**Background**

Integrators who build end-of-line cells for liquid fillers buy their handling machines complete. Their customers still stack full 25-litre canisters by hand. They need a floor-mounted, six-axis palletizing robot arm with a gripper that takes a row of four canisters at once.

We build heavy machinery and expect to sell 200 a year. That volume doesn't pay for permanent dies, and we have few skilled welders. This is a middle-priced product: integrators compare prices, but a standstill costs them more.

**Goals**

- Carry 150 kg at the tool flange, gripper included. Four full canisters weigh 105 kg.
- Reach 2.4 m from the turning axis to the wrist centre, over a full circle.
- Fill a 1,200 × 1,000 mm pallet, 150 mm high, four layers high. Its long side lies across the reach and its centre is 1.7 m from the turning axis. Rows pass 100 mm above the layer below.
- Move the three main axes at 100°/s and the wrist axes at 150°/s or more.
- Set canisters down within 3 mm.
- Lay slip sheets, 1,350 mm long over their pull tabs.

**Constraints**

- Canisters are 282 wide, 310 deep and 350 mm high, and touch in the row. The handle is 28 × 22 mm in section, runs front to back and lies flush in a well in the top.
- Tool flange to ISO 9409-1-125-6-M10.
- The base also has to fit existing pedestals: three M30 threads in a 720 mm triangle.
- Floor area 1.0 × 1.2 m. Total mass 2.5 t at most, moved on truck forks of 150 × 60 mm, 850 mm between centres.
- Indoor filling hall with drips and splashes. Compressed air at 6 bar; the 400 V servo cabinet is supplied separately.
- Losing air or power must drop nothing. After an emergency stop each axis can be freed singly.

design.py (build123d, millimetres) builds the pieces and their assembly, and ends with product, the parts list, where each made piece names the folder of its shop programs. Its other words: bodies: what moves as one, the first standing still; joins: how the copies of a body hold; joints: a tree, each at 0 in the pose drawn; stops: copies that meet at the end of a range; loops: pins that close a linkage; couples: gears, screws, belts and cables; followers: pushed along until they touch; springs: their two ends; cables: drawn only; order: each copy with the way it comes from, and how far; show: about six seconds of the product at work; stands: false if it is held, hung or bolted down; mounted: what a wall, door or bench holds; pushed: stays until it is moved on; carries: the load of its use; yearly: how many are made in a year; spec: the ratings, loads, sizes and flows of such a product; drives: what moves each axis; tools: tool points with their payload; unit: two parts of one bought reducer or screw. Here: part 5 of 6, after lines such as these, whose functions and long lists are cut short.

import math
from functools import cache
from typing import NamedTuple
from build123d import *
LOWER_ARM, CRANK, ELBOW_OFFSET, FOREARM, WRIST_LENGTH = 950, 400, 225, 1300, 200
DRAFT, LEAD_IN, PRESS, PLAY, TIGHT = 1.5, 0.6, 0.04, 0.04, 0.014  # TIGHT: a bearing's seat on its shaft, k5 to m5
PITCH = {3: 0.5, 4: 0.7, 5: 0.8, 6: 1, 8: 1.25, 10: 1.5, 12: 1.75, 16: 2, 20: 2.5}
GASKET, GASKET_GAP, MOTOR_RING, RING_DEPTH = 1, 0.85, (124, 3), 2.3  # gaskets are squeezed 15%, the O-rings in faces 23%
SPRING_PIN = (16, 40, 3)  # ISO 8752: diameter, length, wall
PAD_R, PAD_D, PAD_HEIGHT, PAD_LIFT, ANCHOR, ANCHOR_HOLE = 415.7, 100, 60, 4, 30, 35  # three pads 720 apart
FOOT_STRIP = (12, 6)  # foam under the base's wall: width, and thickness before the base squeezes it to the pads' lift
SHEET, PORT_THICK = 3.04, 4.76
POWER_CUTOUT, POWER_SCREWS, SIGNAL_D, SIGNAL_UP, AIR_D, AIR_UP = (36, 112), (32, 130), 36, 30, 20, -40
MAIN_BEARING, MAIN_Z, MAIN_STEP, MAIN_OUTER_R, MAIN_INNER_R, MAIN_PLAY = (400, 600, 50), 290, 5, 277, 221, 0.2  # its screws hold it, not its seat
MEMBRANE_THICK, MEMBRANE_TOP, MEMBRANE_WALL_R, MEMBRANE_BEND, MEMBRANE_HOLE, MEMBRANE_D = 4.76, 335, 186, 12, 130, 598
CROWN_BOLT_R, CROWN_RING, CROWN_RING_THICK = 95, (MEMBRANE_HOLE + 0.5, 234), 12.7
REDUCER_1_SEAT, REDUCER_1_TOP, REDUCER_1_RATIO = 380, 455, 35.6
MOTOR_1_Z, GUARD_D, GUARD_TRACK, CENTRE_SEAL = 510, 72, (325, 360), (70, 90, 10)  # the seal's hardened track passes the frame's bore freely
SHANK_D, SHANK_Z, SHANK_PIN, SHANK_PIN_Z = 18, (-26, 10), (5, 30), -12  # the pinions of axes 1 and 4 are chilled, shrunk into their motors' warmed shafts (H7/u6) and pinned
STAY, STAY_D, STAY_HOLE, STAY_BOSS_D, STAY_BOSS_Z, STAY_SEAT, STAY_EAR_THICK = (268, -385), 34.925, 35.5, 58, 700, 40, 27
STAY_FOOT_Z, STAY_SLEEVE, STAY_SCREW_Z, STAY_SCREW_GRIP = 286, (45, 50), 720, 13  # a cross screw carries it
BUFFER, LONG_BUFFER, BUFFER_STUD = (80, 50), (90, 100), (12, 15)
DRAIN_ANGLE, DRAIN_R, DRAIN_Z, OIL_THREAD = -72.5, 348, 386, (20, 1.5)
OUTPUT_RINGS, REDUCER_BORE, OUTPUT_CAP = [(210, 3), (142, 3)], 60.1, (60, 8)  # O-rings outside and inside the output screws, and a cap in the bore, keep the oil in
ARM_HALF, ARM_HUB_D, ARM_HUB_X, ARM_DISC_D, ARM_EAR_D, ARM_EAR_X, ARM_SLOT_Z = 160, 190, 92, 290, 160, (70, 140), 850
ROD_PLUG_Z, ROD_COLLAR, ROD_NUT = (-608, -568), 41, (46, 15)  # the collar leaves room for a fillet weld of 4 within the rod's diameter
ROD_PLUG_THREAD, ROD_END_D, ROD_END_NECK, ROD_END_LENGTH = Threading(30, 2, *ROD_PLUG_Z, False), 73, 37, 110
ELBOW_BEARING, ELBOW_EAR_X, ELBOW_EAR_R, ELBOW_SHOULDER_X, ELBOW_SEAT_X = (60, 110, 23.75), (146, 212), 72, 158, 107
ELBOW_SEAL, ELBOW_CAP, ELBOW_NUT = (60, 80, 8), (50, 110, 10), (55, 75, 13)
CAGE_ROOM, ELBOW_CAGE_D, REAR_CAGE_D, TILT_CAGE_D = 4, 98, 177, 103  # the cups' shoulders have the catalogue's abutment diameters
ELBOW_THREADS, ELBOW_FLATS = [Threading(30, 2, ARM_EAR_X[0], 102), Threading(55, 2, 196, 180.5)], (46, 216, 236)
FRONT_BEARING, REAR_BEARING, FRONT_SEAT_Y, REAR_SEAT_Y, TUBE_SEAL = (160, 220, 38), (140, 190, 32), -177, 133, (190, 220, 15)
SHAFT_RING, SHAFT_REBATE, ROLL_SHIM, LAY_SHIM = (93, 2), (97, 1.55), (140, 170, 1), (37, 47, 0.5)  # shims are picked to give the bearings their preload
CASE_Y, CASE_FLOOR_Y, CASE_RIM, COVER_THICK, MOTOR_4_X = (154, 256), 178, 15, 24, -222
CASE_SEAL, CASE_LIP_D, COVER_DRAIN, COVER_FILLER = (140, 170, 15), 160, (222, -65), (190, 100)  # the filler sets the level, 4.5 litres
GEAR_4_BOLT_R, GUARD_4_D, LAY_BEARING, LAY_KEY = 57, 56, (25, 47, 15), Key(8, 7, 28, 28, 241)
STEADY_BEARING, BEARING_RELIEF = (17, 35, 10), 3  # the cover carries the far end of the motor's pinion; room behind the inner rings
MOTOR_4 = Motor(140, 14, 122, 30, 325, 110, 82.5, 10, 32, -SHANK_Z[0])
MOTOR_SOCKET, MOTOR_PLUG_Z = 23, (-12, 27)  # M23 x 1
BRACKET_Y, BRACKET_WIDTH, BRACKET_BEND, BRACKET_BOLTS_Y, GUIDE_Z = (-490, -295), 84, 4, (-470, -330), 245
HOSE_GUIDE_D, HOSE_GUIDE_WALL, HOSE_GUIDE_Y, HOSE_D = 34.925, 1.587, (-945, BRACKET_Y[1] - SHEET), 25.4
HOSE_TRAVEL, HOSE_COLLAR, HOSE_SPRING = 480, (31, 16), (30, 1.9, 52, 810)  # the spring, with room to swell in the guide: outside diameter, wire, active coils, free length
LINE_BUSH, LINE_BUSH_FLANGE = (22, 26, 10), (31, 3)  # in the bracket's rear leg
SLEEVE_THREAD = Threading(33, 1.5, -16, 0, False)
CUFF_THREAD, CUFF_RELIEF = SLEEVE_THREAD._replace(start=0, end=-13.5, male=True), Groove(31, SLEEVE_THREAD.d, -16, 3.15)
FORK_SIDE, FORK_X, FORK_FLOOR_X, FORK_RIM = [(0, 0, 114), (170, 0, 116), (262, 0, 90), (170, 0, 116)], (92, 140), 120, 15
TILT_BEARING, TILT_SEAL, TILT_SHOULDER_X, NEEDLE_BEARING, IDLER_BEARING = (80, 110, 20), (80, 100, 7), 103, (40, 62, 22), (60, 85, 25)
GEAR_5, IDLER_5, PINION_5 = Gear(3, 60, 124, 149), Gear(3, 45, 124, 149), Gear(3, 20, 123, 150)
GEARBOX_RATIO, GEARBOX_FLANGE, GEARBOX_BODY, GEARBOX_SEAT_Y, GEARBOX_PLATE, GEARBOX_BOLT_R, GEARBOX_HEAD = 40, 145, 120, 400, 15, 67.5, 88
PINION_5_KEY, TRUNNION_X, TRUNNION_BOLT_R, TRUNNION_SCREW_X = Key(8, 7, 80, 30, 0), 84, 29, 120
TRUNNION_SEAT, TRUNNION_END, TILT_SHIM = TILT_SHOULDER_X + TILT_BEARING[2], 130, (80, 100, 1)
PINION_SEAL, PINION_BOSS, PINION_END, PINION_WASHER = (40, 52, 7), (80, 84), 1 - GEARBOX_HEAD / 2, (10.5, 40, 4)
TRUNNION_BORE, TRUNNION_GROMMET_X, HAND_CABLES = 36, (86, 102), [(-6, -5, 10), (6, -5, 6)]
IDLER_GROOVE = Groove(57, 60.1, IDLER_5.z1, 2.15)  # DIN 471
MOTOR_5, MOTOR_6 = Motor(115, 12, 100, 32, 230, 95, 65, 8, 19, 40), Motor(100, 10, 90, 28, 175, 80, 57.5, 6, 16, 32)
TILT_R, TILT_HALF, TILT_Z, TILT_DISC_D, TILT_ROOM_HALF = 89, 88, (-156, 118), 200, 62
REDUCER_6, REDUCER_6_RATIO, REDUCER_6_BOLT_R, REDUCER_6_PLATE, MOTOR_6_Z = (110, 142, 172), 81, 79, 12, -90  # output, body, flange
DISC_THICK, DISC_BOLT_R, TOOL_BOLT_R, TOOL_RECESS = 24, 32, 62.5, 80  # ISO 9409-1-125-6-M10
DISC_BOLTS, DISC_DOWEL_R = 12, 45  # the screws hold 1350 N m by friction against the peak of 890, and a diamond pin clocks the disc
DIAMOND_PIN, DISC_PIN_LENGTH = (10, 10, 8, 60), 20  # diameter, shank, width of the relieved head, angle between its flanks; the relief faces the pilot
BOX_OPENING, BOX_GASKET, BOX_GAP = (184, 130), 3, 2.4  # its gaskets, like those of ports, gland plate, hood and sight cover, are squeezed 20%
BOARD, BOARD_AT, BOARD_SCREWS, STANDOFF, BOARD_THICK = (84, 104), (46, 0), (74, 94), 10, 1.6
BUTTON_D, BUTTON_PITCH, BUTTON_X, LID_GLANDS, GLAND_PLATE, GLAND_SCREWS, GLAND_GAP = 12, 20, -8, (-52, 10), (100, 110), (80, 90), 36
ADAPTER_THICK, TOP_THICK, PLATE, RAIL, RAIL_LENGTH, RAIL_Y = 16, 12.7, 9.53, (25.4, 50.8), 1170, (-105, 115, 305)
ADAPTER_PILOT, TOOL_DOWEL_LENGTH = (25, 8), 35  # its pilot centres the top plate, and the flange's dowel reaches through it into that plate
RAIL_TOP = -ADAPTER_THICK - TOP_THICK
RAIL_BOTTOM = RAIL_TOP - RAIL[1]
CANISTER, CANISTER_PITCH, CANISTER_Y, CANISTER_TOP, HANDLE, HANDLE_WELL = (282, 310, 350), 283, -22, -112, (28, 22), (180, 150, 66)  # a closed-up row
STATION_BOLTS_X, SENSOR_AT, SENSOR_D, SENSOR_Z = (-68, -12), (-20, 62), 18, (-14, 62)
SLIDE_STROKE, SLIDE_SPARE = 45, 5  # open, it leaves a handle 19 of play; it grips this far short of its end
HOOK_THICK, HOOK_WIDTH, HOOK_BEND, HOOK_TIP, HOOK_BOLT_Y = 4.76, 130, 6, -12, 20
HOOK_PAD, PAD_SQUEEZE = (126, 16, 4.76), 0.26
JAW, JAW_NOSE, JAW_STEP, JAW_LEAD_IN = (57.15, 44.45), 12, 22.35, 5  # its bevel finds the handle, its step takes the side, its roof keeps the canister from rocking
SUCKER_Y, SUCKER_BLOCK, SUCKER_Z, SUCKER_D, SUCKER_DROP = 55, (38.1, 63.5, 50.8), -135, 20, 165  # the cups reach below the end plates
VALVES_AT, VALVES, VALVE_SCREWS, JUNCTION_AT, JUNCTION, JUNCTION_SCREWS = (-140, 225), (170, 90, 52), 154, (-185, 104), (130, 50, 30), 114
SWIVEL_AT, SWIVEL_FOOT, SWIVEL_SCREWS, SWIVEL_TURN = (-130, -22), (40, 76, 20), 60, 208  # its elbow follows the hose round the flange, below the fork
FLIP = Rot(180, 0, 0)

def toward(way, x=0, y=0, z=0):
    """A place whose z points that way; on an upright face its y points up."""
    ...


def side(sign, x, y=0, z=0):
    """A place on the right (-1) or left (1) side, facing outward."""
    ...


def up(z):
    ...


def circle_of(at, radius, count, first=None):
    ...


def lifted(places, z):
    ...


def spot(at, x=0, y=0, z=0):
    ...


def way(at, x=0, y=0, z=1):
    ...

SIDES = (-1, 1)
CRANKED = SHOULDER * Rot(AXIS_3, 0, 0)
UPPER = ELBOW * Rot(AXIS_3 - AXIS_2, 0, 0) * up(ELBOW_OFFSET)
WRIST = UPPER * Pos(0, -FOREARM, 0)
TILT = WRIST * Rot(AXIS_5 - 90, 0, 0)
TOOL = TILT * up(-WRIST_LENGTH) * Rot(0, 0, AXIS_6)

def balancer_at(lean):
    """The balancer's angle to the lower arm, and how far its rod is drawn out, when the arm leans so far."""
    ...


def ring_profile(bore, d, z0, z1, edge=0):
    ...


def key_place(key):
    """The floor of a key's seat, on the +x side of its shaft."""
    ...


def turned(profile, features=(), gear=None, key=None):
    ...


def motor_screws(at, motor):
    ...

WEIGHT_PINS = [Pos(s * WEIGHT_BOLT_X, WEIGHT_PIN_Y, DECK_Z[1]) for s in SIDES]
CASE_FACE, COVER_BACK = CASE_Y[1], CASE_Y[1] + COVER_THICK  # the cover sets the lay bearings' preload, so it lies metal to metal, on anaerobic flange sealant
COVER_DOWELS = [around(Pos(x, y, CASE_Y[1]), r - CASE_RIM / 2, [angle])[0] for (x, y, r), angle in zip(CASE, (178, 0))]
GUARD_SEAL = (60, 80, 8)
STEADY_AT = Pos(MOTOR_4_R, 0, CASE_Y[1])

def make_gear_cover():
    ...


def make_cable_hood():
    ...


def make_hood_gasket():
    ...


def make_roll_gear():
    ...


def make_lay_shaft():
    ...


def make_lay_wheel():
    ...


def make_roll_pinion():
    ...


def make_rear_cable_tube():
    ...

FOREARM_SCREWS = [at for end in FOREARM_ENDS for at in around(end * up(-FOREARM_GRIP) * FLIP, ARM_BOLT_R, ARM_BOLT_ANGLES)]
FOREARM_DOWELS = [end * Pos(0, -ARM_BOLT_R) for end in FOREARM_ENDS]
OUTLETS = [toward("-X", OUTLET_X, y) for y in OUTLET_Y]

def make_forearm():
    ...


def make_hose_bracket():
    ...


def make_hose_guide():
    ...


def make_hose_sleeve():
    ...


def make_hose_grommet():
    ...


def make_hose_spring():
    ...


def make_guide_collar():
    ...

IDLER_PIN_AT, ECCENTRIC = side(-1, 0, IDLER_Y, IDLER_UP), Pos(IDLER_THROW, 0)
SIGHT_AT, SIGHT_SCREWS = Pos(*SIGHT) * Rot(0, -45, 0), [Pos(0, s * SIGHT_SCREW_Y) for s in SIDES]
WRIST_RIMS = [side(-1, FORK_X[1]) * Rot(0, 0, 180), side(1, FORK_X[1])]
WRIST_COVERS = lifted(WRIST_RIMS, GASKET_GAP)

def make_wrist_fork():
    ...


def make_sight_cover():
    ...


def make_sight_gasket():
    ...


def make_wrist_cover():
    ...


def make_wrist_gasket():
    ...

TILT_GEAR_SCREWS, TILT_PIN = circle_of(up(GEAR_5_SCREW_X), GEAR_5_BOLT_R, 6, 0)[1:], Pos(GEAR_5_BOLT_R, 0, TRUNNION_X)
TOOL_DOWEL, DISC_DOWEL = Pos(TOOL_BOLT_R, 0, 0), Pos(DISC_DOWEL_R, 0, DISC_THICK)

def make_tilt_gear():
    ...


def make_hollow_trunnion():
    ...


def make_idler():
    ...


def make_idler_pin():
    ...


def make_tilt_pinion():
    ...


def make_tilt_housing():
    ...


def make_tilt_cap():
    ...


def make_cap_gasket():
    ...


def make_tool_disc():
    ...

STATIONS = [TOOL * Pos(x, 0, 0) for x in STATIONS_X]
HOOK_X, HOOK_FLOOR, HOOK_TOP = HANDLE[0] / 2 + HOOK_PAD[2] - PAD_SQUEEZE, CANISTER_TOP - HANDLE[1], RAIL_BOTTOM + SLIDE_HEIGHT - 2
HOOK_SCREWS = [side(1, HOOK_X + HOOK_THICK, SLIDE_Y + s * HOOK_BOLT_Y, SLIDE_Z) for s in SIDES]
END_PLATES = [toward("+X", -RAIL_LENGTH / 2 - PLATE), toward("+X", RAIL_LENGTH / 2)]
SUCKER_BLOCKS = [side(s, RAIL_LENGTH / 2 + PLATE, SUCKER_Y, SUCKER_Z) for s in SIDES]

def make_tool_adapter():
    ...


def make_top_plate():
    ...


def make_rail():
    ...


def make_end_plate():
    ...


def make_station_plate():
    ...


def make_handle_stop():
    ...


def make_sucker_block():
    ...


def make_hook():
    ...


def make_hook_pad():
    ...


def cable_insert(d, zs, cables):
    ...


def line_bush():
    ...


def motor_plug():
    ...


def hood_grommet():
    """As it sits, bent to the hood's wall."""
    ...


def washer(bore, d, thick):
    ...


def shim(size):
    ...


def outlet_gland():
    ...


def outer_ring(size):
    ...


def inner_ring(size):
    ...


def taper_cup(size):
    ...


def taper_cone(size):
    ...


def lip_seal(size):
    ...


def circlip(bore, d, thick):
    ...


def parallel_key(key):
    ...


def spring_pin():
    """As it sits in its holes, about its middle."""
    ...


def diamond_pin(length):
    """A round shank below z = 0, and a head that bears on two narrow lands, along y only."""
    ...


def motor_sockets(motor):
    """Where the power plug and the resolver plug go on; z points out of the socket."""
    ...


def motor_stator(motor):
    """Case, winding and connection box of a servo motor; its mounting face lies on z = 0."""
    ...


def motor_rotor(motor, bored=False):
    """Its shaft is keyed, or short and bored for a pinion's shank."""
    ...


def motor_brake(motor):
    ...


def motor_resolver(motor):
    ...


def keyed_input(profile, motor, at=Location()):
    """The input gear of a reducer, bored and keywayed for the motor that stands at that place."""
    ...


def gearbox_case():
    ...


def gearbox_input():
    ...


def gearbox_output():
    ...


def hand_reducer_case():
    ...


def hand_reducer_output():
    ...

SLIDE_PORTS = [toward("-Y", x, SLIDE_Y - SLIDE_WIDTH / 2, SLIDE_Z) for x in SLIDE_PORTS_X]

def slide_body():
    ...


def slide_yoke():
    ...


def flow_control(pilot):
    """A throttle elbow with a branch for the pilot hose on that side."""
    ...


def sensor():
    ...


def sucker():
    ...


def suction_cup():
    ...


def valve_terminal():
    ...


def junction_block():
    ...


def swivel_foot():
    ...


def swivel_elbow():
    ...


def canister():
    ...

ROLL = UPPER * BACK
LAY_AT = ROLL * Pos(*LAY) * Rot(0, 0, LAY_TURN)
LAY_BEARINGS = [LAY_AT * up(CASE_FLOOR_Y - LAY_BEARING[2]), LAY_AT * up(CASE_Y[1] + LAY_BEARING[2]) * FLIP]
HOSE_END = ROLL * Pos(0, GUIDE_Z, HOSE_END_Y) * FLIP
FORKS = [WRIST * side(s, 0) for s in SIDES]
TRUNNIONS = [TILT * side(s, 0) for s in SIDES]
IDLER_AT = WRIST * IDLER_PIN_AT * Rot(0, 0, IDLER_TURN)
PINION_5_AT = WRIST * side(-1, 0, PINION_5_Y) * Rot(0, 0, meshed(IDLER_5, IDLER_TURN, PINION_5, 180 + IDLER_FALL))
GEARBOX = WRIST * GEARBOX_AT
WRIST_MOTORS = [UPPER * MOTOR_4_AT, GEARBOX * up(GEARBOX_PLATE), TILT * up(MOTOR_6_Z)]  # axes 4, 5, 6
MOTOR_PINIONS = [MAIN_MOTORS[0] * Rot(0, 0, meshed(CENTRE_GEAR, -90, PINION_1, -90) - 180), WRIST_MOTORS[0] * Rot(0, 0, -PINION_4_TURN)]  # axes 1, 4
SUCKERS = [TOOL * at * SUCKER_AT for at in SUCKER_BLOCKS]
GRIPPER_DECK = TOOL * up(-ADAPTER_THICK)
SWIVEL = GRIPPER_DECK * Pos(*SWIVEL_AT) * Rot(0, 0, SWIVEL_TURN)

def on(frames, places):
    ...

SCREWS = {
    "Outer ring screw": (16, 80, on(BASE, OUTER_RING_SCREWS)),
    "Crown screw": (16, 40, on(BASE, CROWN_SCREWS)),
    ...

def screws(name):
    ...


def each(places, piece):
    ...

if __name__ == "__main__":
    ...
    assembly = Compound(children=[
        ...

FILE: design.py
        ROLL * up(REAR_SEAT_Y - CAGE_ROOM - CASE_SEAL[2]) * lip_seal(CASE_SEAL),  # Case seal-1
        ROLL * make_roll_gear(),  # Roll gear-1
        ROLL * make_rear_cable_tube(),  # Rear cable tube-1
        LAY_AT * make_lay_shaft(),  # Lay shaft-1
        LAY_AT * make_lay_wheel(),  # Lay wheel-1
        LAY_AT * key_place(LAY_KEY) * parallel_key(LAY_KEY),  # Lay key-1
        *each(LAY_BEARINGS, taper_cup(LAY_BEARING)),  # Lay bearing outer ring
        *each(LAY_BEARINGS, taper_cone(LAY_BEARING)),  # Lay bearing inner ring
        *each(on(ROLL, lifted(COVER_DOWELS, -8)), turned(ring_profile(0, 6, 0, 16, 0.6))),  # Cover dowel
        LAY_BEARINGS[1] * FLIP * shim(LAY_SHIM),  # Lay shim-1
        ROLL * make_gear_cover(),  # Gear cover-1
        ROLL * up(CASE_Y[1] + 10) * FLIP * lip_seal(GUARD_SEAL),  # Cover seal-1
        ROLL * up(COVER_BACK + (BOX_GAP - BOX_GASKET) / 2) * make_hood_gasket(),  # Hood gasket-1
        ROLL * up(COVER_BACK + BOX_GAP) * make_cable_hood(),  # Cable hood-1
        ROLL * up(COVER_BACK + BOX_GAP) * hood_grommet(),  # Hood grommet-1
        WRIST_MOTORS[0] * motor_stator(MOTOR_4),  # Roll motor stator-1
        MOTOR_PINIONS[1] * motor_rotor(MOTOR_4, bored=True),  # Roll motor rotor-1
        MOTOR_PINIONS[1] * make_roll_pinion(),  # Roll pinion-1
        ROLL * STEADY_AT * outer_ring(STEADY_BEARING),  # Steady bearing outer ring-1
        ROLL * STEADY_AT * inner_ring(STEADY_BEARING),  # Steady bearing inner ring-1
        *each(on(WRIST_MOTORS[0], motor_sockets(MOTOR_4)), motor_plug()),  # Motor plug
        WRIST_MOTORS[0] * motor_brake(MOTOR_4),  # Roll motor brake-1
        WRIST_MOTORS[0] * motor_resolver(MOTOR_4),  # Roll motor resolver-1
        UPPER * make_forearm(),  # Forearm-1
        *each(lifted(on(UPPER, FOREARM_DOWELS), -10), turned(ring_profile(0, 10, 0, 20, 1))),  # Dowel
        *each(on(UPPER, OUTLETS), outlet_gland()),  # Outlet gland
        UPPER * make_hose_bracket(),  # Hose bracket-1
        ROLL * Pos(0, GUIDE_Z) * make_hose_guide(),  # Hose guide-1
        ROLL * Pos(0, GUIDE_Z, HOSE_GUIDE_Y[0]) * make_hose_sleeve(),  # Hose sleeve-1
        ROLL * Pos(0, GUIDE_Z, HOSE_GUIDE_Y[0]) * make_hose_grommet(),  # Hose grommet-1
        ROLL * Pos(0, GUIDE_Z, HOSE_GUIDE_Y[0]) * make_hose_spring(),  # Hose spring-1
        HOSE_END * turned(ring_profile(HOSE_D, HOSE_COLLAR[0], 0, HOSE_COLLAR[1], 0.3)),  # Hose collar-1
        HOSE_END * FLIP * line_bush(),  # Line bush-1
        *each([ROLL * Pos(0, GUIDE_Z, y) for y in (BRACKET_Y[1] - SHEET, BRACKET_Y[0])], make_guide_collar()),  # Guide collar
        WRIST * make_wrist_fork(),  # Wrist fork-1
        WRIST * SIGHT_AT * up((BOX_GAP - BOX_GASKET) / 2) * make_sight_gasket(),  # Sight gasket-1
        WRIST * SIGHT_AT * up(BOX_GAP) * make_sight_cover(),  # Sight cover-1
        *each(on(WRIST, lifted(WRIST_RIMS, (GASKET_GAP - GASKET) / 2)), make_wrist_gasket()),  # Wrist gasket
        *each(on(WRIST, WRIST_COVERS), make_wrist_cover()),  # Wrist cover
        GEARBOX * gearbox_case(),  # Tilt gearbox case-1
        WRIST_MOTORS[1] * gearbox_input(),  # Tilt gearbox input-1
        PINION_5_AT * gearbox_output(),  # Tilt gearbox output-1
        WRIST_MOTORS[1] * motor_stator(MOTOR_5),  # Tilt motor stator-1
        WRIST_MOTORS[1] * motor_rotor(MOTOR_5),  # Tilt motor rotor-1
        WRIST_MOTORS[1] * motor_brake(MOTOR_5),  # Tilt motor brake-1
        WRIST_MOTORS[1] * motor_resolver(MOTOR_5),  # Tilt motor resolver-1
        PINION_5_AT * make_tilt_pinion(),  # Tilt pinion-1
        PINION_5_AT * key_place(PINION_5_KEY) * parallel_key(PINION_5_KEY),  # Pinion key-1
        PINION_5_AT * FLIP * up(GEARBOX_HEAD / 2) * washer(*PINION_WASHER),  # Pinion washer-1
        PINION_5_AT * up(FORK_FLOOR_X - NEEDLE_BEARING[2] - PINION_SEAL[2]) * lip_seal(PINION_SEAL),  # Pinion seal-1
        PINION_5_AT * up(FORK_FLOOR_X - NEEDLE_BEARING[2]) * outer_ring(NEEDLE_BEARING),  # Pinion bearing outer ring-1
        PINION_5_AT * up(FORK_FLOOR_X - NEEDLE_BEARING[2]) * inner_ring(NEEDLE_BEARING),  # Pinion bearing inner ring-1
        WRIST * IDLER_PIN_AT * make_idler_pin(),  # Idler pin-1
        IDLER_AT * make_idler(),  # Idler-1
        IDLER_AT * up(IDLER_5.z0) * outer_ring(IDLER_BEARING),  # Idler bearing outer ring-1
        IDLER_AT * up(IDLER_5.z0) * inner_ring(IDLER_BEARING),  # Idler bearing inner ring-1
        IDLER_AT * up(IDLER_GROOVE.z) * circlip(IDLER_GROOVE.d, 68, 2),  # Idler circlip-1
        TRUNNIONS[0] * make_tilt_gear(),  # Tilt gear-1
        *each(on(CRANKED, WEIGHT_PINS) + [TRUNNIONS[0] * TILT_PIN], spring_pin()),  # Spring pin
        TRUNNIONS[1] * make_hollow_trunnion(),  # Hollow trunnion-1
        TRUNNIONS[1] * cable_insert(TRUNNION_BORE + 0.4, TRUNNION_GROMMET_X, HAND_CABLES),  # Trunnion grommet-1
        TRUNNIONS[1] * up(TRUNNION_SEAT) * shim(TILT_SHIM),  # Tilt shim-1
        *each(lifted(FORKS, TILT_SHOULDER_X), taper_cup(TILT_BEARING)),  # Tilt bearing outer ring
        *each(lifted(FORKS, TILT_SHOULDER_X), taper_cone(TILT_BEARING)),  # Tilt bearing inner ring
        *each(lifted(FORKS, FORK_X[0]), lip_seal(TILT_SEAL)),  # Tilt seal
        TILT * make_tilt_housing(),  # Tilt housing-1
        TILT * up(TILT_Z[1] + (GASKET_GAP - GASKET) / 2) * make_cap_gasket(),  # Cap gasket-1
        TILT * up(GASKET_GAP) * make_tilt_cap(),  # Tilt cap-1
        TILT * hand_reducer_case(),  # Hand reducer case-1
        TOOL * up(WRIST_LENGTH) * hand_reducer_output(),  # Hand reducer output-1
        WRIST_MOTORS[2] * keyed_input(ring_profile(0, 30, -49.9, -6, 1), MOTOR_6),  # Hand reducer input-1
        WRIST_MOTORS[2] * motor_stator(MOTOR_6),  # Hand motor stator-1
        WRIST_MOTORS[2] * motor_rotor(MOTOR_6),  # Hand motor rotor-1
        WRIST_MOTORS[2] * motor_brake(MOTOR_6),  # Hand motor brake-1
        WRIST_MOTORS[2] * motor_resolver(MOTOR_6),  # Hand motor resolver-1
        TOOL * make_tool_disc(),  # Tool disc-1
        TOOL * DISC_DOWEL * diamond_pin(DISC_PIN_LENGTH),  # Diamond pin-1
        TOOL * TOOL_DOWEL * FLIP * diamond_pin(TOOL_DOWEL_LENGTH),  # Tool dowel-1
        TOOL * make_tool_adapter(),  # Tool adapter-1
        TOOL * up(RAIL_TOP) * make_top_plate(),  # Top plate-1
        *each([TOOL * Pos(0, y) for y in RAIL_Y], make_rail()),  # Rail
        *each(on(TOOL, END_PLATES), make_end_plate()),  # End plate
        *each(lifted(STATIONS, RAIL_BOTTOM - PLATE), make_station_plate()),  # Station plate
        *each(STATIONS, slide_body()),  # Clamp cylinder
        *each(STATIONS, slide_yoke()),  # Clamp cylinder yoke
        *each(on(STATIONS, SLIDE_PORTS[:1]), flow_control("+X")),  # Flow control
        *each(on(STATIONS, SLIDE_PORTS[1:]), flow_control("-X")),  # Check valve
        *each(STATIONS, make_hook()),  # Hook
        *each(on(STATIONS, [toward("-X", HOOK_X, CANISTER_Y, CANISTER_TOP - HOOK_PAD[1] / 2)]), make_hook_pad()),  # Hook pad
        *each(on(STATIONS, [Pos(0, CANISTER_Y, RAIL_BOTTOM - PLATE - JAW[1])]), make_handle_stop()),  # Handle stop
        *each(on(STATIONS, [Pos(*SENSOR_AT, RAIL_BOTTOM)]), sensor()),  # Canister sensor
        *each(on(TOOL, SUCKER_BLOCKS), make_sucker_block()),  # Sucker block
        *each(SUCKERS, sucker()),  # Sucker stem
        *each(lifted(SUCKERS, -SUCKER_DROP), suction_cup()),  # Suction cup
        GRIPPER_DECK * Pos(*VALVES_AT) * valve_terminal(),  # Valve terminal-1
        GRIPPER_DECK * Pos(*JUNCTION_AT) * junction_block(),  # Junction block-1
        GRIPPER_DECK * Pos(*SWIVEL_AT) * swivel_foot(),  # Hose swivel foot-1
        SWIVEL * swivel_elbow(),  # Hose swivel elbow-1

        *each(on(STATIONS, [Pos(0, CANISTER_Y, CANISTER_TOP)]), canister()),  # Canister
        *screws("Outer ring screw"),  # Outer ring screw
        *screws("Crown screw"),  # Crown screw
        *screws("Port screw"),  # Port screw
        *screws("Socket screw"),  # Socket screw
        *screws("Earth screw"),  # Earth screw
        *screws("Zero plate screw"),  # Zero plate screw
        *screws("Stay screw"),  # Stay screw
        *screws("Inner ring screw"),  # Inner ring screw
        *screws("Waist reducer screw"),  # Waist reducer screw
        *screws("Waist motor screw"),  # Waist motor screw
        *screws("Main motor screw"),  # Main motor screw
        *screws("Flange screw"),  # Flange screw
        *screws("Output screw"),  # Output screw
        *screws("Yoke screw"),  # Yoke screw
        *screws("Box screw"),  # Box screw
        *screws("Gland plate screw"),  # Gland plate screw
        *screws("Board screw"),  # Board screw
        *screws("Weight screw"),  # Weight screw
        *screws("Eye screw"),  # Eye screw
        *screws("Balancer screw"),  # Balancer screw
        *screws("Harness screw"),  # Harness screw
        *screws("Roll gear screw"),  # Roll gear screw
        *screws("Gear cover screw"),  # Gear cover screw
        *screws("Hood screw"),  # Hood screw
        *screws("Roll motor screw"),  # Roll motor screw
        *screws("Forearm screw"),  # Forearm screw
        *screws("Bracket screw"),  # Bracket screw
        *screws("Gearbox screw"),  # Gearbox screw
        *screws("Tilt motor screw"),  # Tilt motor screw
        *screws("Wrist cover screw"),  # Wrist cover screw
        *screws("Tilt gear screw"),  # Tilt gear screw
        *screws("Trunnion screw"),  # Trunnion screw
        *screws("Idler screw"),  # Idler screw
        *screws("Pinion screw"),  # Pinion screw
        *screws("Sight cover screw"),  # Sight cover screw
        *screws("Hand motor screw"),  # Hand motor screw
        *screws("Hand reducer screw"),  # Hand reducer screw
        *screws("Cap screw"),  # Cap screw
        *screws("Disc screw"),  # Disc screw
        *screws("Tool screw"),  # Tool screw
        *screws("Top plate screw"),  # Top plate screw
        *screws("End plate screw"),  # End plate screw
        *screws("Station screw"),  # Station screw
        *screws("Cylinder screw"),  # Cylinder screw
        *screws("Stop screw"),  # Stop screw
        *screws("Hook screw"),  # Hook screw
        *screws("Block screw"),  # Block screw
        *screws("Valve screw"),  # Valve screw
        *screws("Junction screw"),  # Junction screw
        *screws("Swivel screw"),  # Swivel screw
    ])


# ================================================================ the product
BLUE, STEEL, ALLOY = "#1d4fa6 paint", "ground steel", "aluminium"
IRON, S235, S355, CRMO, CASE_STEEL = "ductile iron", "mild steel S235", "structural steel S355", "alloy steel 42CrMo4", "case-hardening steel 16MnCr5"
A356, AL6061, STAINLESS, BRONZE = "aluminium A356", "aluminium 6061-T6", "stainless steel 304", "phosphor bronze"


def thread(d, pitch, z0, z1, at=Location(), male=True):
    return {"male": male, "d": d, "pitch": pitch, "from": spot(at, z=z0), "to": spot(at, z=z1)}


def nuts(places, d, depth, pitch=0):
    return [thread(d, pitch or PITCH[d], 0, -depth, at, False) for at in places]


def made(material, finish, *names):
    return {name: {"folder": name.lower().replace(" ", "_"), "material": material, "finish": finish} for name in names}


def bought(what, finish, grams, material="steel", **more):
    return {"bought": what, "finish": finish, "material": material, "grams": grams, **more}


def bearing(name, what, grams):
    shares = {"outer": 0.3, "inner": 0.7} if "taper" in what else {"outer": 0.4, "inner": 0.6}
    return {f"{name} bearing {ring} ring": bought(what, STEEL, round(grams * share), "bearing steel 100Cr6") for ring, share in shares.items()}


def servo(name, what, kg, rotors=None):
    what = f"AC servo motor 400 V {what}, with 24 V spring brake, resolver and PTC thermal protector"
    parts = {f"{name} motor stator": (BLUE, 620), f"{name} motor brake": ("blackened steel", 110), f"{name} motor resolver": ("copper", 20)}
    parts |= {f"{rotor} motor rotor": (STEEL, 250) for rotor in rotors or [name]}
    return {part: bought(what, finish, share * kg) for part, (finish, share) in parts.items()}


def clips(what, grams, *names):
    return {f"{name} circlip": bought(what, "blackened steel", grams, "spring steel", flexible=True) for name in names}


def seal(size, grams):
    return bought("rotary shaft seal {} x {} x {}, type A, nbr".format(*size), "black rubber", grams, "rubber NBR")


def n(name, *numbers):
    """Copies of a piece by number; all copies of a screw if no number is given."""
    return [f"{name}-{k}" for k in numbers or range(1, len(SCREWS[name][2]) + 1)]


def lot(name, k, size):
    return n(name, *range((k - 1) * size + 1, k * size + 1))


def ones(names, k=1):
    return [f"{name}-{k}" for name in names.split(", ")]


def both(names):
    return ones(names, 1) + ones(names, 2)


def fours(names):
    return both(names) + ones(names, 3) + ones(names, 4)


def all_screws(names):
    return [copy for name in names.split(", ") for copy in n(name + " screw")]


def rings(name, k=1):
    return ones(f"{name} bearing outer ring, {name} bearing inner ring", k)


def casing(name, k=1):
    return ones(f"{name} motor stator, {name} motor brake, {name} motor resolver", k)


def hinge(name, carrier, moves, at, span=None, **more):
    return {"name": name, "type": "hinge", "on": carrier, "moves": moves, "at": spot(at), "axis": way(at), **({"range": [round(v, 2) for v in span]} if span else {}), **more}


def put(copies, at, travel, heading=(0, 0, 1)):
    """A step of the assembly: the copies come in against the z of that place."""
    return {"put": [copies] if isinstance(copies, str) else copies, "from": way(at, *heading), "travel": travel}


def hooked_in(copies, at, *moves):
    """A step of several moves, from the seat outward, in the coordinates of that place."""
    return {"put": copies, "path": [spot(Location((0, 0, 0), at.orientation), *move) for move in moves]}


def flange_screws(k):
    """The screws of one end of the forearm come in from both sides, then go home along it."""
    copies = list(zip(n("Forearm screw"), FOREARM_SCREWS))[10 * k - 10:10 * k]
    return [hooked_in([copy for copy, at in copies if s * at.position.X > 0], UPPER, (0, 120 * k - 180, 0), (s * 400, 0, 0)) for s in SIDES]


def stack(at, travel, *layers):
    return [put(layer, at, travel) for layer in layers]


def group(name, first, *steps):
    return {"group": name, "steps": [{"put": [first] if isinstance(first, str) else first}, *steps]}


WAIST_UNIT = "hollow cycloidal reducer with centre gear, 35.6 to 1, 3100 N m"
SHOULDER_UNIT = "two-stage cycloidal reducer, 185 to 1, 4400 N m"
TILT_UNIT = "right-angle bevel and planetary gearbox with hollow shaft, round flange 145, 40 to 1, 320 N m"
HAND_UNIT = "cycloidal reducer with motor flange, 81 to 1, 410 N m"
MAIN_UNIT = "sealed crossed roller bearing 400 x 600 x 55, bolted"
SLIDE_UNIT = f"guided air cylinder 32 x {SLIDE_STROKE + SLIDE_SPARE} with reed switches"
ROD_END_UNIT = "rod end SA 30, M30 x 2, ISO 12240-4"
SWIVEL_UNIT = f"swivel elbow with end stops on a flange foot, for a {HOSE_D} mm corrugated hose"
PIECES = {
    **made(IRON, BLUE, "Base", "Frame", "Lower arm", "Crank", "Parallel bar", "Upper arm housing", "Forearm", "Wrist fork", "Tilt housing"),
    **made("cast iron", BLUE, "Counterweight"),
    **made(A356, BLUE, "Gear cover", "Wrist cover"),
    **made(S235, "#1c241a paint", "Floor plate"),
    **made(S235, BLUE, "Power plate", "Signal plate", "Box lid"),
    **made(S235, "blackened steel", "Zero plate", "Sight cover"),
    **made(S235, "zinc steel", "Gland plate"),
    **made(S355, BLUE, "Motor flange", "Pocket yoke", "Fork pocket", "Balancer tube", "Balancer head", "Balancer ear", "End wall"),
    **made(CRMO, BLUE, "Stay", "Stop dog"),
    **made(S355, "steel", "Membrane", "Crown ring", "Crank spacer", "Bar spacer", "Piston", "Pull rod", "Rod plug", "Guide tube"),
    **made("steel C45", "steel", "Centre tube", "Rear cable tube"),
    **made(CRMO, BLUE, "Bar pin", "Anchor pin", "Elbow shaft", "Tube shaft"),
    **made(CRMO, "steel", "Crank journal", "Idler pin", "Hollow trunnion"),
    **made(CRMO, "blackened steel", "Tool disc"),
    **made(CASE_STEEL, STEEL, "Roll gear", "Lay shaft", "Lay wheel", "Tilt gear", "Idler", "Tilt pinion", "Waist pinion", "Roll pinion"),
    **made(BRONZE, "bronze", "Outlet ring", "Guide bush"),
    **made("spring steel", "blackened steel", "Outer spring", "Inner spring"),
    **made(AL6061, BLUE, "Box wall", "Tilt cap"),
    **made("aluminium 3003-H14", BLUE, "Cable hood"),
    **made(AL6061, ALLOY, "Tool adapter", "Top plate", "Rail", "End plate", "Station plate", "Handle stop", "Sucker block"),
    **made(STAINLESS, "stainless steel", "Hose bracket", "Hose guide", "Hose sleeve", "Guide collar", "Hook"),
    **made("rubber NBR", "black rubber", "Wrist gasket", "Box gasket", "Port gasket", "Gland gasket", "Hood gasket", "Sight gasket", "Cap gasket", "Hook pad"),
    **made("FR4", "green plastic", "Measuring board"),
    **made("acetal (POM)", "black plastic", "Hose grommet"),
    **made("spring steel", "blackened steel", "Hose spring"),
    **{name: {"bought": f"ISO4762 M{d}x{length}"} for name, (d, length, places) in SCREWS.items()},
    "Dowel": {"bought": "ISO2338 10x20"},
    "Cover dowel": {"bought": "ISO2338 6x16"},
    **{name: bought(f"hardened diamond locating pin {DIAMOND_PIN[0]} p6 x {length}, head {DIAMOND_PIN[0] - PLAY:g}", STEEL, grams)
       for name, length, grams in (("Diamond pin", DISC_PIN_LENGTH, 10), ("Tool dowel", TOOL_DOWEL_LENGTH, 16))},
    "Shank pin": {"bought": "ISO2338 {}x{}".format(*SHANK_PIN)},
    "Flange O-ring": {"bought": "ORING 265x3"},
    "Waist O-ring": {"bought": "ORING 285x3"},
    "Motor O-ring": {"bought": "ORING {}x{}".format(*MOTOR_RING)},
    "Shaft O-ring": {"bought": "ORING {}x{}".format(*SHAFT_RING)},
    "Outer output O-ring": {"bought": "ORING {}x{}".format(*OUTPUT_RINGS[0])},
    "Inner output O-ring": {"bought": "ORING {}x{}".format(*OUTPUT_RINGS[1])},
    "Anchor bolt": bought("hexagon flange bolt M30 x 90, 8.8", "zinc steel", 800, threads=[thread(ANCHOR, 3.5, -20, -90)]),
    "Oil plug": bought("taper screw plug DIN906 M12x1.5, steel, hexagon socket 6", "blackened steel", 7, threads=[thread(12, 1.5, 0, -10) | {"taper": "1:16"}]),
    "Drain plug": bought("magnetic taper screw plug DIN 909 M20 x 1.5, hexagon 17, coated with thread sealant", "blackened steel", 40, threads=[thread(*OIL_THREAD, 0, -10) | {"taper": "1:16"}]),
    "Dipstick": bought("filler plug M20 x 1.5 with breather, dipstick and captive sealing ring", "zinc steel", 140, threads=[thread(*OIL_THREAD, 0, -14)]),
    "Grease nipple": bought("grease nipple M10 x 1, DIN 71412 A", "zinc steel", 7, threads=[thread(10, 1, 0, -6) | {"taper": "1:16"}]),
    "Dog pivot": bought("shoulder screw ISO 7379 25 x 40, M20", BLUE, 340, threads=[thread(20, 2.5, 0, -27)]),
    **{name: bought("self-adhesive closed-cell rubber foam strip {} x {}, {} long".format(*FOOT_STRIP, length), "black rubber", grams, "rubber NBR")
       for name, length, grams in (("Front strip", 780, 8), ("Side strip", 860, 9))},
    "Pinion washer": bought("shaft end washer {} x {} x {}".format(*PINION_WASHER), "blackened steel", 37),
    "Ear cap": bought("rubber sealing cap for a 47 mm bore", BLUE, 9, "rubber NBR"),
    "Eye washer": bought("large washer ISO 7093 M12", BLUE, 22),
    "Elbow lock nut": bought("self-locking shaft nut GUK M55 x 2", "steel", 180, threads=nuts([FLIP], ELBOW_NUT[0], ELBOW_NUT[2], 2)),
    **clips("external circlip DIN 471 40 x 1.75", 6, "Bar", "Anchor"),
    **clips("external circlip DIN 471 60 x 2", 13, "Idler"),
    **clips("external circlip DIN 471 80 x 2.5", 27, "Journal"),
    **clips("internal circlip DIN 472 47 x 1.75", 6, "Ear"),
    **clips("internal circlip DIN 472 62 x 2", 11, "Outlet"),
    **clips("internal circlip DIN 472 80 x 2.5", 24, "Bar eye"),
    **{f"{name} shim": bought("shim ring {} x {} x {}, DIN 988".format(*size), "steel", grams) for name, size, grams in (("Roll", ROLL_SHIM, 57), ("Lay", LAY_SHIM, 3), ("Tilt", TILT_SHIM, 22))},
    "Lay key": bought("parallel key DIN 6885 A 8 x 7 x 28", "steel", 12),
    "Pinion key": bought("parallel key DIN 6885 A 8 x 7 x 80", "steel", 34),
    "Standoff": bought("hexagon standoff M3 x 10, male and female", "brass", 2, "brass", threads=[thread(3, 0.5, 0, -6), *nuts([up(STANDOFF)], 3, 6)]),
    **{name: bought(f"polyurethane stop buffer {d} x {height}, 95 Shore A, {plates} with M12 stud", BLUE, grams, threads=[thread(BUFFER_STUD[0], 1.75, 0, -BUFFER_STUD[1])])
       for name, (d, height), plates, grams in (("Buffer", BUFFER, "on a steel plate", 430), ("Long buffer", LONG_BUFFER, "between steel plates", 1150))},
    "Stay sleeve": bought("polyurethane buffer sleeve {:.0f} x {} x {}, 95 Shore A".format(STAY_D, *STAY_SLEEVE), BLUE, 38, "TPU"),
    "Spring pin": bought("slotted spring pin ISO 8752 {} x {}, heavy duty, 171 kN".format(*SPRING_PIN), "blackened steel", 37, "spring steel"),
    "Output cap": bought("sealing cap {} x {}, nbr on a steel cup".format(*OUTPUT_CAP), "black rubber", 22, "rubber NBR"),
    "Main bearing outer ring": bought(MAIN_UNIT, STEEL, 30000, threads=nuts(circle_of(FLIP, MAIN_OUTER_R, 16), 16, 42)),
    "Main bearing inner ring": bought(MAIN_UNIT, STEEL, 26000),
    **bearing("Crank", "sealed ball bearing 6016-2RS C3, 80 x 125 x 22", 860),
    **bearing("Bar", "sealed spherical roller bearing 40 x 80 x 28", 570),
    **bearing("Ear", "spherical plain bearing GE 30, 30 x 47 x 22", 160),
    **bearing("Elbow", "taper roller bearing 30212, 60 x 110 x 23.75", 880),
    **bearing("Front", "taper roller bearing 32932, 160 x 220 x 38", 4200),
    **bearing("Rear", "taper roller bearing 32928, 140 x 190 x 32", 2550),
    **bearing("Lay", "taper roller bearing 25 x 47 x 15", 110),
    **bearing("Tilt", "taper roller bearing 32916, 80 x 110 x 20", 560),
    **bearing("Steady", "ball bearing 6003, 17 x 35 x 10", 39),
    **bearing("Pinion", "needle roller bearing NA 4908, 40 x 62 x 22", 230),
    **bearing("Idler", "locating double-row cylindrical roller bearing SL01 4912, 60 x 85 x 25", 490),
    "Rod end": bought(ROD_END_UNIT, BLUE, 780, threads=[thread(30, 2, ROD_END_NECK, ROD_END_LENGTH)]),
    "Rod nut": bought("thin hexagon nut ISO 8675 M30 x 2", BLUE, 110, threads=nuts([up(ROD_NUT[1])], 30, ROD_NUT[1], 2)),
    "Rod end ball": bought(ROD_END_UNIT, STEEL, 80),
    "Main seal": bought("V-ring seal 600, nbr", "black rubber", 260, "rubber NBR"),
    "Centre seal": seal(CENTRE_SEAL, 50),
    "Elbow inner seal": seal(ELBOW_SEAL, 35),
    "Elbow outer seal": seal(ELBOW_CAP, 90),
    "Tube seal": seal(TUBE_SEAL, 260),
    "Case seal": seal(CASE_SEAL, 190),
    "Cover seal": seal(GUARD_SEAL, 35),
    "Tilt seal": seal(TILT_SEAL, 60),
    "Pinion seal": seal(PINION_SEAL, 4),
    "Hood grommet": bought("rubber grommet for a 50 mm hole, 50 x 42, 2.3 mm panel", "black rubber", 9, "rubber NBR"),
    "Waist grommet": bought("slit rubber grommet with strain relief for nine cables, 58 x 20", "black rubber", 45, "rubber NBR"),
    "Box grommet": bought("slit rubber grommet with strain relief for seven cables, 76 x 17", "black rubber", 105, "rubber NBR"),
    "Trunnion grommet": bought("slit rubber grommet with strain relief for two cables, 36 x 16", "black rubber", 18, "rubber NBR"),
    "Hose collar": bought("split end sleeve {} x {} that grips the ribs of a {} mm corrugated hose".format(*HOSE_COLLAR, HOSE_D), "black plastic", 5, "PA6"),
    "Line bush": bought("flanged polyamide bush {} x {} x {}".format(*LINE_BUSH), "black plastic", 2.4, "PA6"),
    "Harness clamp": bought("split cable entry frame with rubber grommets and strain relief for eight cables", "black plastic", 220, "PA6-GF30"),
    "Motor plug": bought("keyed circular cable plug M23 x 1, angled", "nickel", 130, "brass", threads=nuts([up(MOTOR_PLUG_Z[0]) * FLIP], MOTOR_SOCKET, -MOTOR_PLUG_Z[0], 1)),
    "Toothed washer": bought("toothed lock washer DIN 6797 A M8", "zinc steel", 0.5, "spring steel"),
    "Earth lug": bought("crimp ring terminal M8, bent, 6 mm2", "tin", 4, "copper"),
    **servo("Main", "4.5 kW, 22 N m at stall, 66 N m peak, 3100 rpm, shaft 35 (axis 1: bored 18 H7; axes 2 and 3: keyed)", 24, ["Waist", "Shoulder"]),
    **servo("Roll", "2.6 kW, 13 N m at stall, 36 N m peak, 3000 rpm, shaft 32 bored 18 H7", 17),
    **servo("Tilt", "1.8 kW, 7.5 N m at stall, 20 N m peak, 3000 rpm", 9),
    **servo("Hand", "1.1 kW, 4.5 N m at stall, 13 N m peak, 3000 rpm", 5),
    "Waist reducer case": bought(WAIST_UNIT, "blackened steel", 19000),
    "Waist reducer output": bought(WAIST_UNIT, STEEL, 33000, threads=nuts(circle_of(up(REDUCER_1_SEAT - MEMBRANE_TOP), CROWN_BOLT_R, 12), 16, 28)),
    "Waist centre gear": bought(WAIST_UNIT, STEEL, 6000),
    "Shoulder reducer case": bought(SHOULDER_UNIT, "blackened steel", 21000),
    "Shoulder reducer output": bought(SHOULDER_UNIT, STEEL, 34000),
    "Shoulder reducer input": bought(SHOULDER_UNIT, STEEL, 1600),
    "Tilt gearbox case": bought(TILT_UNIT, "blackened steel", 9500, threads=nuts(motor_screws(up(GEARBOX_PLATE), MOTOR_5), 8, 14)),
    "Tilt gearbox input": bought(TILT_UNIT, STEEL, 620),
    "Tilt gearbox output": bought(TILT_UNIT, STEEL, 1100),
    "Hand reducer case": bought(HAND_UNIT, "blackened steel", 5000, threads=nuts(motor_screws(up(MOTOR_6_Z), MOTOR_6), 6, 12)),
    "Hand reducer output": bought(HAND_UNIT, STEEL, 4200, threads=nuts(circle_of(toward("-Z", z=DISC_THICK - WRIST_LENGTH), DISC_BOLT_R, DISC_BOLTS), 8, 16)),
    "Hand reducer input": bought(HAND_UNIT, STEEL, 200),
    "Power connector": bought("heavy-duty panel connector size 24B, six 3-pole modules 690 V 40 A and earth", "grey paint", 420, "aluminium"),
    "Signal connector": bought("circular panel connector, 23 poles, 50 V 7.5 A", "nickel", 110, "brass", threads=[thread(SIGNAL_D, 1.5, 0, -22)]),
    "Air inlet": bought("bulkhead air fitting M20 for 10 mm hose", "brass", 80, "brass", threads=[thread(AIR_D, 1.5, 0, -24)]),
    "Power gland": bought("brass cable gland M20 x 1.5", "nickel", 40, "brass", threads=[thread(20, 1.5, 0, -10)]),
    "Signal gland": bought("brass cable gland M16 x 1.5", "nickel", 26, "brass", threads=[thread(16, 1.5, 0, -10)]),
    **{name: bought(f"brass panel lock nut M{d} x 1.5", "nickel", round(d * d / 70), "brass", threads=nuts([up(4)], d, 4, 1.5))
       for name, d in (("Connector nut", SIGNAL_D), ("Large panel nut", 20), ("Small panel nut", 16), ("Button nut", BUTTON_D))},
    "Outlet gland": bought("cable gland M16 x 1.5", "black plastic", 8, "PA6", threads=[thread(16, 1.5, 0, -8)]),
    "Brake release button": bought("guarded panel push button 12 mm, 24 V 5 A", "black plastic", 9, "PA6", threads=[thread(BUTTON_D, 1.5, 0, -12)]),
    "Clamp cylinder": bought(SLIDE_UNIT, ALLOY, 1050, "aluminium", threads=nuts(SLIDE_PORTS, 9.73, 6, 0.907)),
    "Clamp cylinder yoke": bought(SLIDE_UNIT, "stainless steel", 850, threads=nuts(lifted(HOOK_SCREWS, -HOOK_THICK), 6, 9)),
    "Flow control": bought("one-way flow control elbow G1/8 for 6 mm hose, with a 4 mm branch", "nickel", 25, "brass", threads=[thread(9.73, 0.907, 0, -5)]),
    "Check valve": bought("piloted check valve with flow control, elbow G1/8 for 6 mm hose", "nickel", 35, "brass", threads=[thread(9.73, 0.907, 0, -5)]),
    "Canister sensor": bought("diffuse photoelectric sensor M18 x 1 with background suppression, range 5 to 50 mm, 24 V 20 mA", "nickel", 70, "brass", threads=[thread(SENSOR_D, 1, 0, SENSOR_Z[0])]),
    "Sucker stem": bought("suction cup holder M20 x 1.5 with vacuum ejector", "chrome", 480, "brass", threads=[thread(SUCKER_D, 1.5, 0, -70)]),
    "Suction cup": bought("bellows suction cup 50 for slip sheets", "white rubber", 14, "rubber NBR"),
    "Valve terminal": bought("valve terminal, six bistable 5/2 solenoid valves 24 V 1 W, with sensor inputs", "grey paint", 1100, "aluminium"),
    "Junction block": bought("air and signal junction block with pressure switch 24 V", ALLOY, 480, "aluminium"),
    "Hose swivel foot": bought(SWIVEL_UNIT, ALLOY, 100, "aluminium"),
    "Hose swivel elbow": bought(SWIVEL_UNIT, ALLOY, 90, "aluminium"),
    "Canister": bought("stacking canister 25 litres", "#e6dccb plastic", 1200, "HDPE", prop=True),
}
for name in ("Flange", "Main motor", "Yoke", "Forearm", "Wrist cover", "Cap", "Eye", "Roll motor", "Gear cover", "Hood", "Stay"):
    PIECES[name + " screw"]["finish"] = BLUE  # sprayed with the robot
for name in ("Bracket", "Balancer"):
    PIECES[name + " screw"]["finish"] = "zinc steel"
PIECES["Elbow outer seal"]["finish"] = BLUE
PIECES["Roll motor stator"]["threads"] = [thread(MOTOR_SOCKET, 1, 0, MOTOR_PLUG_Z[0] - 2, at) for at in motor_sockets(MOTOR_4)]
PIECES["Elbow shaft"]["threads"] = [thread(*t[:4]) for t in ELBOW_THREADS]
PIECES["Rod plug"]["threads"] = [thread(*ROD_PLUG_THREAD[:4], male=False)]
PIECES["Hose sleeve"]["threads"] = [thread(*SLEEVE_THREAD[:4], male=False)]
PIECES["Hose grommet"]["threads"] = [thread(*CUFF_THREAD[:4])]
PIECES["Lower arm"]["threads"] = nuts([side(s, ELBOW_SEAT_X, 0, LOWER_ARM) for s in SIDES], 30, ELBOW_SEAT_X - ARM_EAR_X[0], 2)

HANDS = {1: "right", 2: "left"}
OUTPUT_SEALS = "Output cap, Outer output O-ring, Inner output O-ring"
BODIES = {
    "base": ["Base-1"],
    "stop dog": ["Stop dog-1"],
    "frame": [*ones("Frame, Main bearing inner ring, Waist reducer case, Waist O-ring, Centre tube, Waist grommet, Stay, Stay screw, Stay sleeve, Box wall, Box lid, Gland plate, Gland gasket, Measuring board"),
              *both("Shoulder reducer case, Motor flange, Flange O-ring, Pocket yoke, Power gland, Signal gland, Large panel nut, Small panel nut, Anchor pin, Anchor circlip, Rod end ball"),
              *ones("Drain plug, Dipstick, Box grommet"), *both("Box gasket"), *fours("Buffer"), "Long buffer-1",
              *fours("Oil plug, Fork pocket, Standoff"), *n("Motor O-ring", 1, 2, 3), *lot("Brake release button", 1, 6), *lot("Button nut", 1, 6),
              *casing("Main", 1), *casing("Main", 2), *casing("Main", 3), *n("Eye washer", 3, 4), *n("Eye screw", 3, 4),
              *all_screws("Inner ring, Waist reducer, Waist motor, Main motor, Flange, Yoke, Box, Gland plate, Board")],
    "lower arm": ["Lower arm-1", *ones("Shoulder reducer output, " + OUTPUT_SEALS, 2), *lot("Output screw", 2, 12), "Long buffer-2", *both("Harness clamp"), *n("Harness screw"),
                  *both("Crank bearing outer ring, Elbow shaft, Elbow bearing inner ring, Elbow lock nut, Ear bearing inner ring, Eye washer, Eye screw")],
    "crank": [*ones("Crank, Crank journal, Crank spacer, Journal circlip, Counterweight, Shoulder reducer output, Bar pin, Bar circlip, Bar bearing inner ring"), *both("Crank bearing inner ring, Bar spacer"),
              *ones(OUTPUT_SEALS), *lot("Output screw", 1, 12), *n("Weight screw"), *both("Spring pin")],
    "parallel bar": ["Parallel bar-1", *both("Bar bearing outer ring, Bar eye circlip")],
    "upper arm": [*ones("Upper arm housing, Front bearing outer ring, Rear bearing outer ring, Steady bearing outer ring, Tube seal, Case seal, Gear cover, Lay shim, Cover seal, Cable hood, Hood gasket, Hood grommet"), *casing("Roll"),
                  *both("Elbow inner seal, Elbow outer seal, Elbow bearing outer ring, Lay bearing outer ring, Cover dowel, Motor plug"), *ones("Bar pin, Bar circlip, Bar bearing inner ring", 2),
                  *n("Bar spacer", 3, 4), *n("Oil plug", 5, 6), "Motor O-ring-4", *all_screws("Gear cover, Hood, Roll motor")],
    "forearm": [*ones("Tube shaft, Front bearing inner ring, Rear bearing inner ring, Roll shim, Shaft O-ring, Roll gear, Rear cable tube, Forearm, Hose bracket, Hose guide, Hose sleeve, Wrist fork"),
                *ones("Tilt gearbox case, Pinion bearing outer ring, Pinion seal, Idler pin, Idler bearing inner ring, Idler circlip, Sight cover, Sight gasket, Hose grommet, Hose spring, Line bush"), *casing("Tilt"), *n("Oil plug", 7, 8, 9, 10, 11),
                *both("Dowel, Outlet gland, Guide collar, Wrist gasket, Wrist cover, Tilt bearing outer ring, Tilt seal"),
                *all_screws("Roll gear, Forearm, Bracket, Gearbox, Tilt motor, Wrist cover, Idler, Sight cover")],
    "tilt": [*ones("Tilt housing, Tilt cap, Cap gasket, Tilt gear, Hollow trunnion, Trunnion grommet, Tilt shim, Hand reducer case"), *both("Tilt bearing inner ring"), "Spring pin-3", *casing("Hand"),
             *all_screws("Tilt gear, Trunnion, Hand motor, Hand reducer, Cap")],
    "gripper": [*ones("Hand reducer output, Tool disc, Diamond pin, Tool dowel, Tool adapter, Top plate, Valve terminal, Junction block, Hose swivel foot"), *n("Rail", 1, 2, 3),
                *both("End plate, Sucker block, Sucker stem, Suction cup"), *fours("Station plate, Clamp cylinder, Flow control, Check valve, Handle stop, Canister sensor, Canister"),
                *all_screws("Disc, Tool, Top plate, End plate, Station, Cylinder, Stop, Block, Valve, Junction, Swivel")],
    "hose collar": ["Hose collar-1"],
    "hose swivel": ["Hose swivel elbow-1"],
    "centre gear": ["Waist centre gear-1"],
    "rotor 1": ones("Waist motor rotor, Waist pinion, Shank pin"),
    "rotor 2": ones("Shoulder motor rotor, Shoulder reducer input", 2),
    "rotor 3": ones("Shoulder motor rotor, Shoulder reducer input", 1),
    "lay shaft": [*ones("Lay shaft, Lay wheel, Lay key"), *both("Lay bearing inner ring")],
    "rotor 4": [*ones("Roll motor rotor, Roll pinion, Steady bearing inner ring"), "Shank pin-2"],
    "idler": ones("Idler, Idler bearing outer ring"),
    "tilt pinion": ones("Tilt pinion, Pinion key, Pinion washer, Pinion screw, Pinion bearing inner ring, Tilt gearbox output"),
    "rotor 5": ones("Tilt motor rotor, Tilt gearbox input"),
    "rotor 6": ones("Hand motor rotor, Hand reducer input"),
    **{f"{hand} balancer": ones("Balancer tube, Balancer head, Balancer ear, Ear bearing outer ring, Ear circlip, End wall, Outlet ring, Outlet circlip, Guide tube, Guide bush, Outer spring, Inner spring", k)
       + [f"Ear cap-{k}", *lot("Balancer screw", k, 2)] for k, hand in HANDS.items()},
    **{f"{hand} rod": ones("Piston, Pull rod, Rod plug, Rod nut, Rod end", k) for k, hand in HANDS.items()},
    **{f"hook {k}": ones("Hook, Hook pad, Clamp cylinder yoke", k) + lot("Hook screw", k, 2) for k in (1, 2, 3, 4)},
}


def seated(name, housing, shaft, k=1):
    return [[ring, seat, "press"] for ring, seat in zip(rings(name, k), (housing, shaft))]


def pairs(how, text, k=1):
    return [[*ones(pair, k), how] for pair in text.split("; ")]


JOINS = [*pairs("press", "Centre tube, Frame; Centre seal, Waist reducer output; Main seal, Main bearing outer ring; Crank journal, Crank; Tube seal, Upper arm housing; "
                         "Cover seal, Gear cover; Rear cable tube, Roll gear; Waist grommet, Centre tube; Bar pin, Crank; Dowel, Tube shaft; Box grommet, Frame; "
                         "Stay sleeve, Stay; Case seal, Upper arm housing; Lay wheel, Lay shaft; Tool dowel, Tool disc; "
                         "Trunnion grommet, Hollow trunnion; Waist pinion, Waist motor rotor; Roll pinion, Roll motor rotor; Shank pin, Waist pinion"),
         ["Shank pin-2", "Roll pinion-1", "press"], *seated("Steady", "Gear cover-1", "Roll pinion-1"), *[[*ones("Hook pad, Hook", k), "glue"] for k in (1, 2, 3, 4)],
         *[[copy, "Base-1", "glue"] for copy in ["Front strip-1", *both("Side strip")]],
         ["Bar pin-2", "Upper arm housing-1", "press"], ["Dowel-2", "Wrist fork-1", "press"], ["Diamond pin-1", "Tool disc-1", "press"], ["Spring pin-3", "Tilt gear-1", "press"],
         *[[copy, "Crank-1", "press"] for copy in both("Spring pin")],
         *pairs("weld", "Hose guide, Hose bracket; Hose sleeve, Hose guide"), *[[copy, "Hose bracket-1", "weld"] for copy in both("Guide collar")],  # TIG; the steel weldments below are MAG fillets
         *pairs("snap", "Idler circlip, Idler pin; Hood grommet, Cable hood"), ["Pinion seal-1", "Wrist fork-1", "press"],
         *seated("Front", "Upper arm housing-1", "Tube shaft-1"), *seated("Rear", "Upper arm housing-1", "Tube shaft-1"),
         *seated("Lay", "Upper arm housing-1", "Lay shaft-1"), *seated("Lay", "Gear cover-1", "Lay shaft-1", 2),
         *seated("Tilt", "Wrist fork-1", "Tilt gear-1"), *seated("Tilt", "Wrist fork-1", "Hollow trunnion-1", 2),
         *seated("Pinion", "Wrist fork-1", "Tilt pinion-1"), *seated("Idler", "Idler-1", "Idler pin-1")]
for k in HANDS:
    JOINS += [seated("Crank", None, "Crank journal-1", k)[1], *seated("Bar", "Parallel bar-1", f"Bar pin-{k}", k),
              *seated("Elbow", "Upper arm housing-1", f"Elbow shaft-{k}", k), seated("Ear", f"Balancer ear-{k}", None, k)[0],
              *[[copy, "Upper arm housing-1", "press"] for copy in ones("Elbow inner seal, Elbow outer seal, Cover dowel", k)], [f"Tilt seal-{k}", "Wrist fork-1", "press"],
              *[[copy, f"Pocket yoke-{k}", "weld"] for copy in lot("Fork pocket", k, 2)],
              *pairs("weld", "End wall, Balancer tube; Balancer head, Balancer tube; Balancer ear, Balancer head; Guide tube, Balancer head; Piston, Pull rod; Rod plug, Pull rod", k),
              *pairs("press", "Outlet ring, End wall; Guide bush, Guide tube; Suction cup, Sucker stem; Ear cap, Balancer ear; Output cap, Shoulder reducer output", k),
              *pairs("snap", "Outlet circlip, End wall; Bar circlip, Bar pin; Ear circlip, Balancer ear; Anchor circlip, Anchor pin", k), [f"Bar eye circlip-{k}", "Parallel bar-1", "snap"]]

ACROSS = toward("+X")
FOLD = 71  # how far elbow and crank pin fold with their buffer squeezed; the controller keeps axes 2 and 3 within 65 of each other
# The ranges are the controller's. Beyond them axis 1 meets the stop dog, axis 2 a buffer either way, and axis 3 those under the crank or the one on the lower arm.
MOST_SWING, MOST_DRAWN = balancer_at(70)
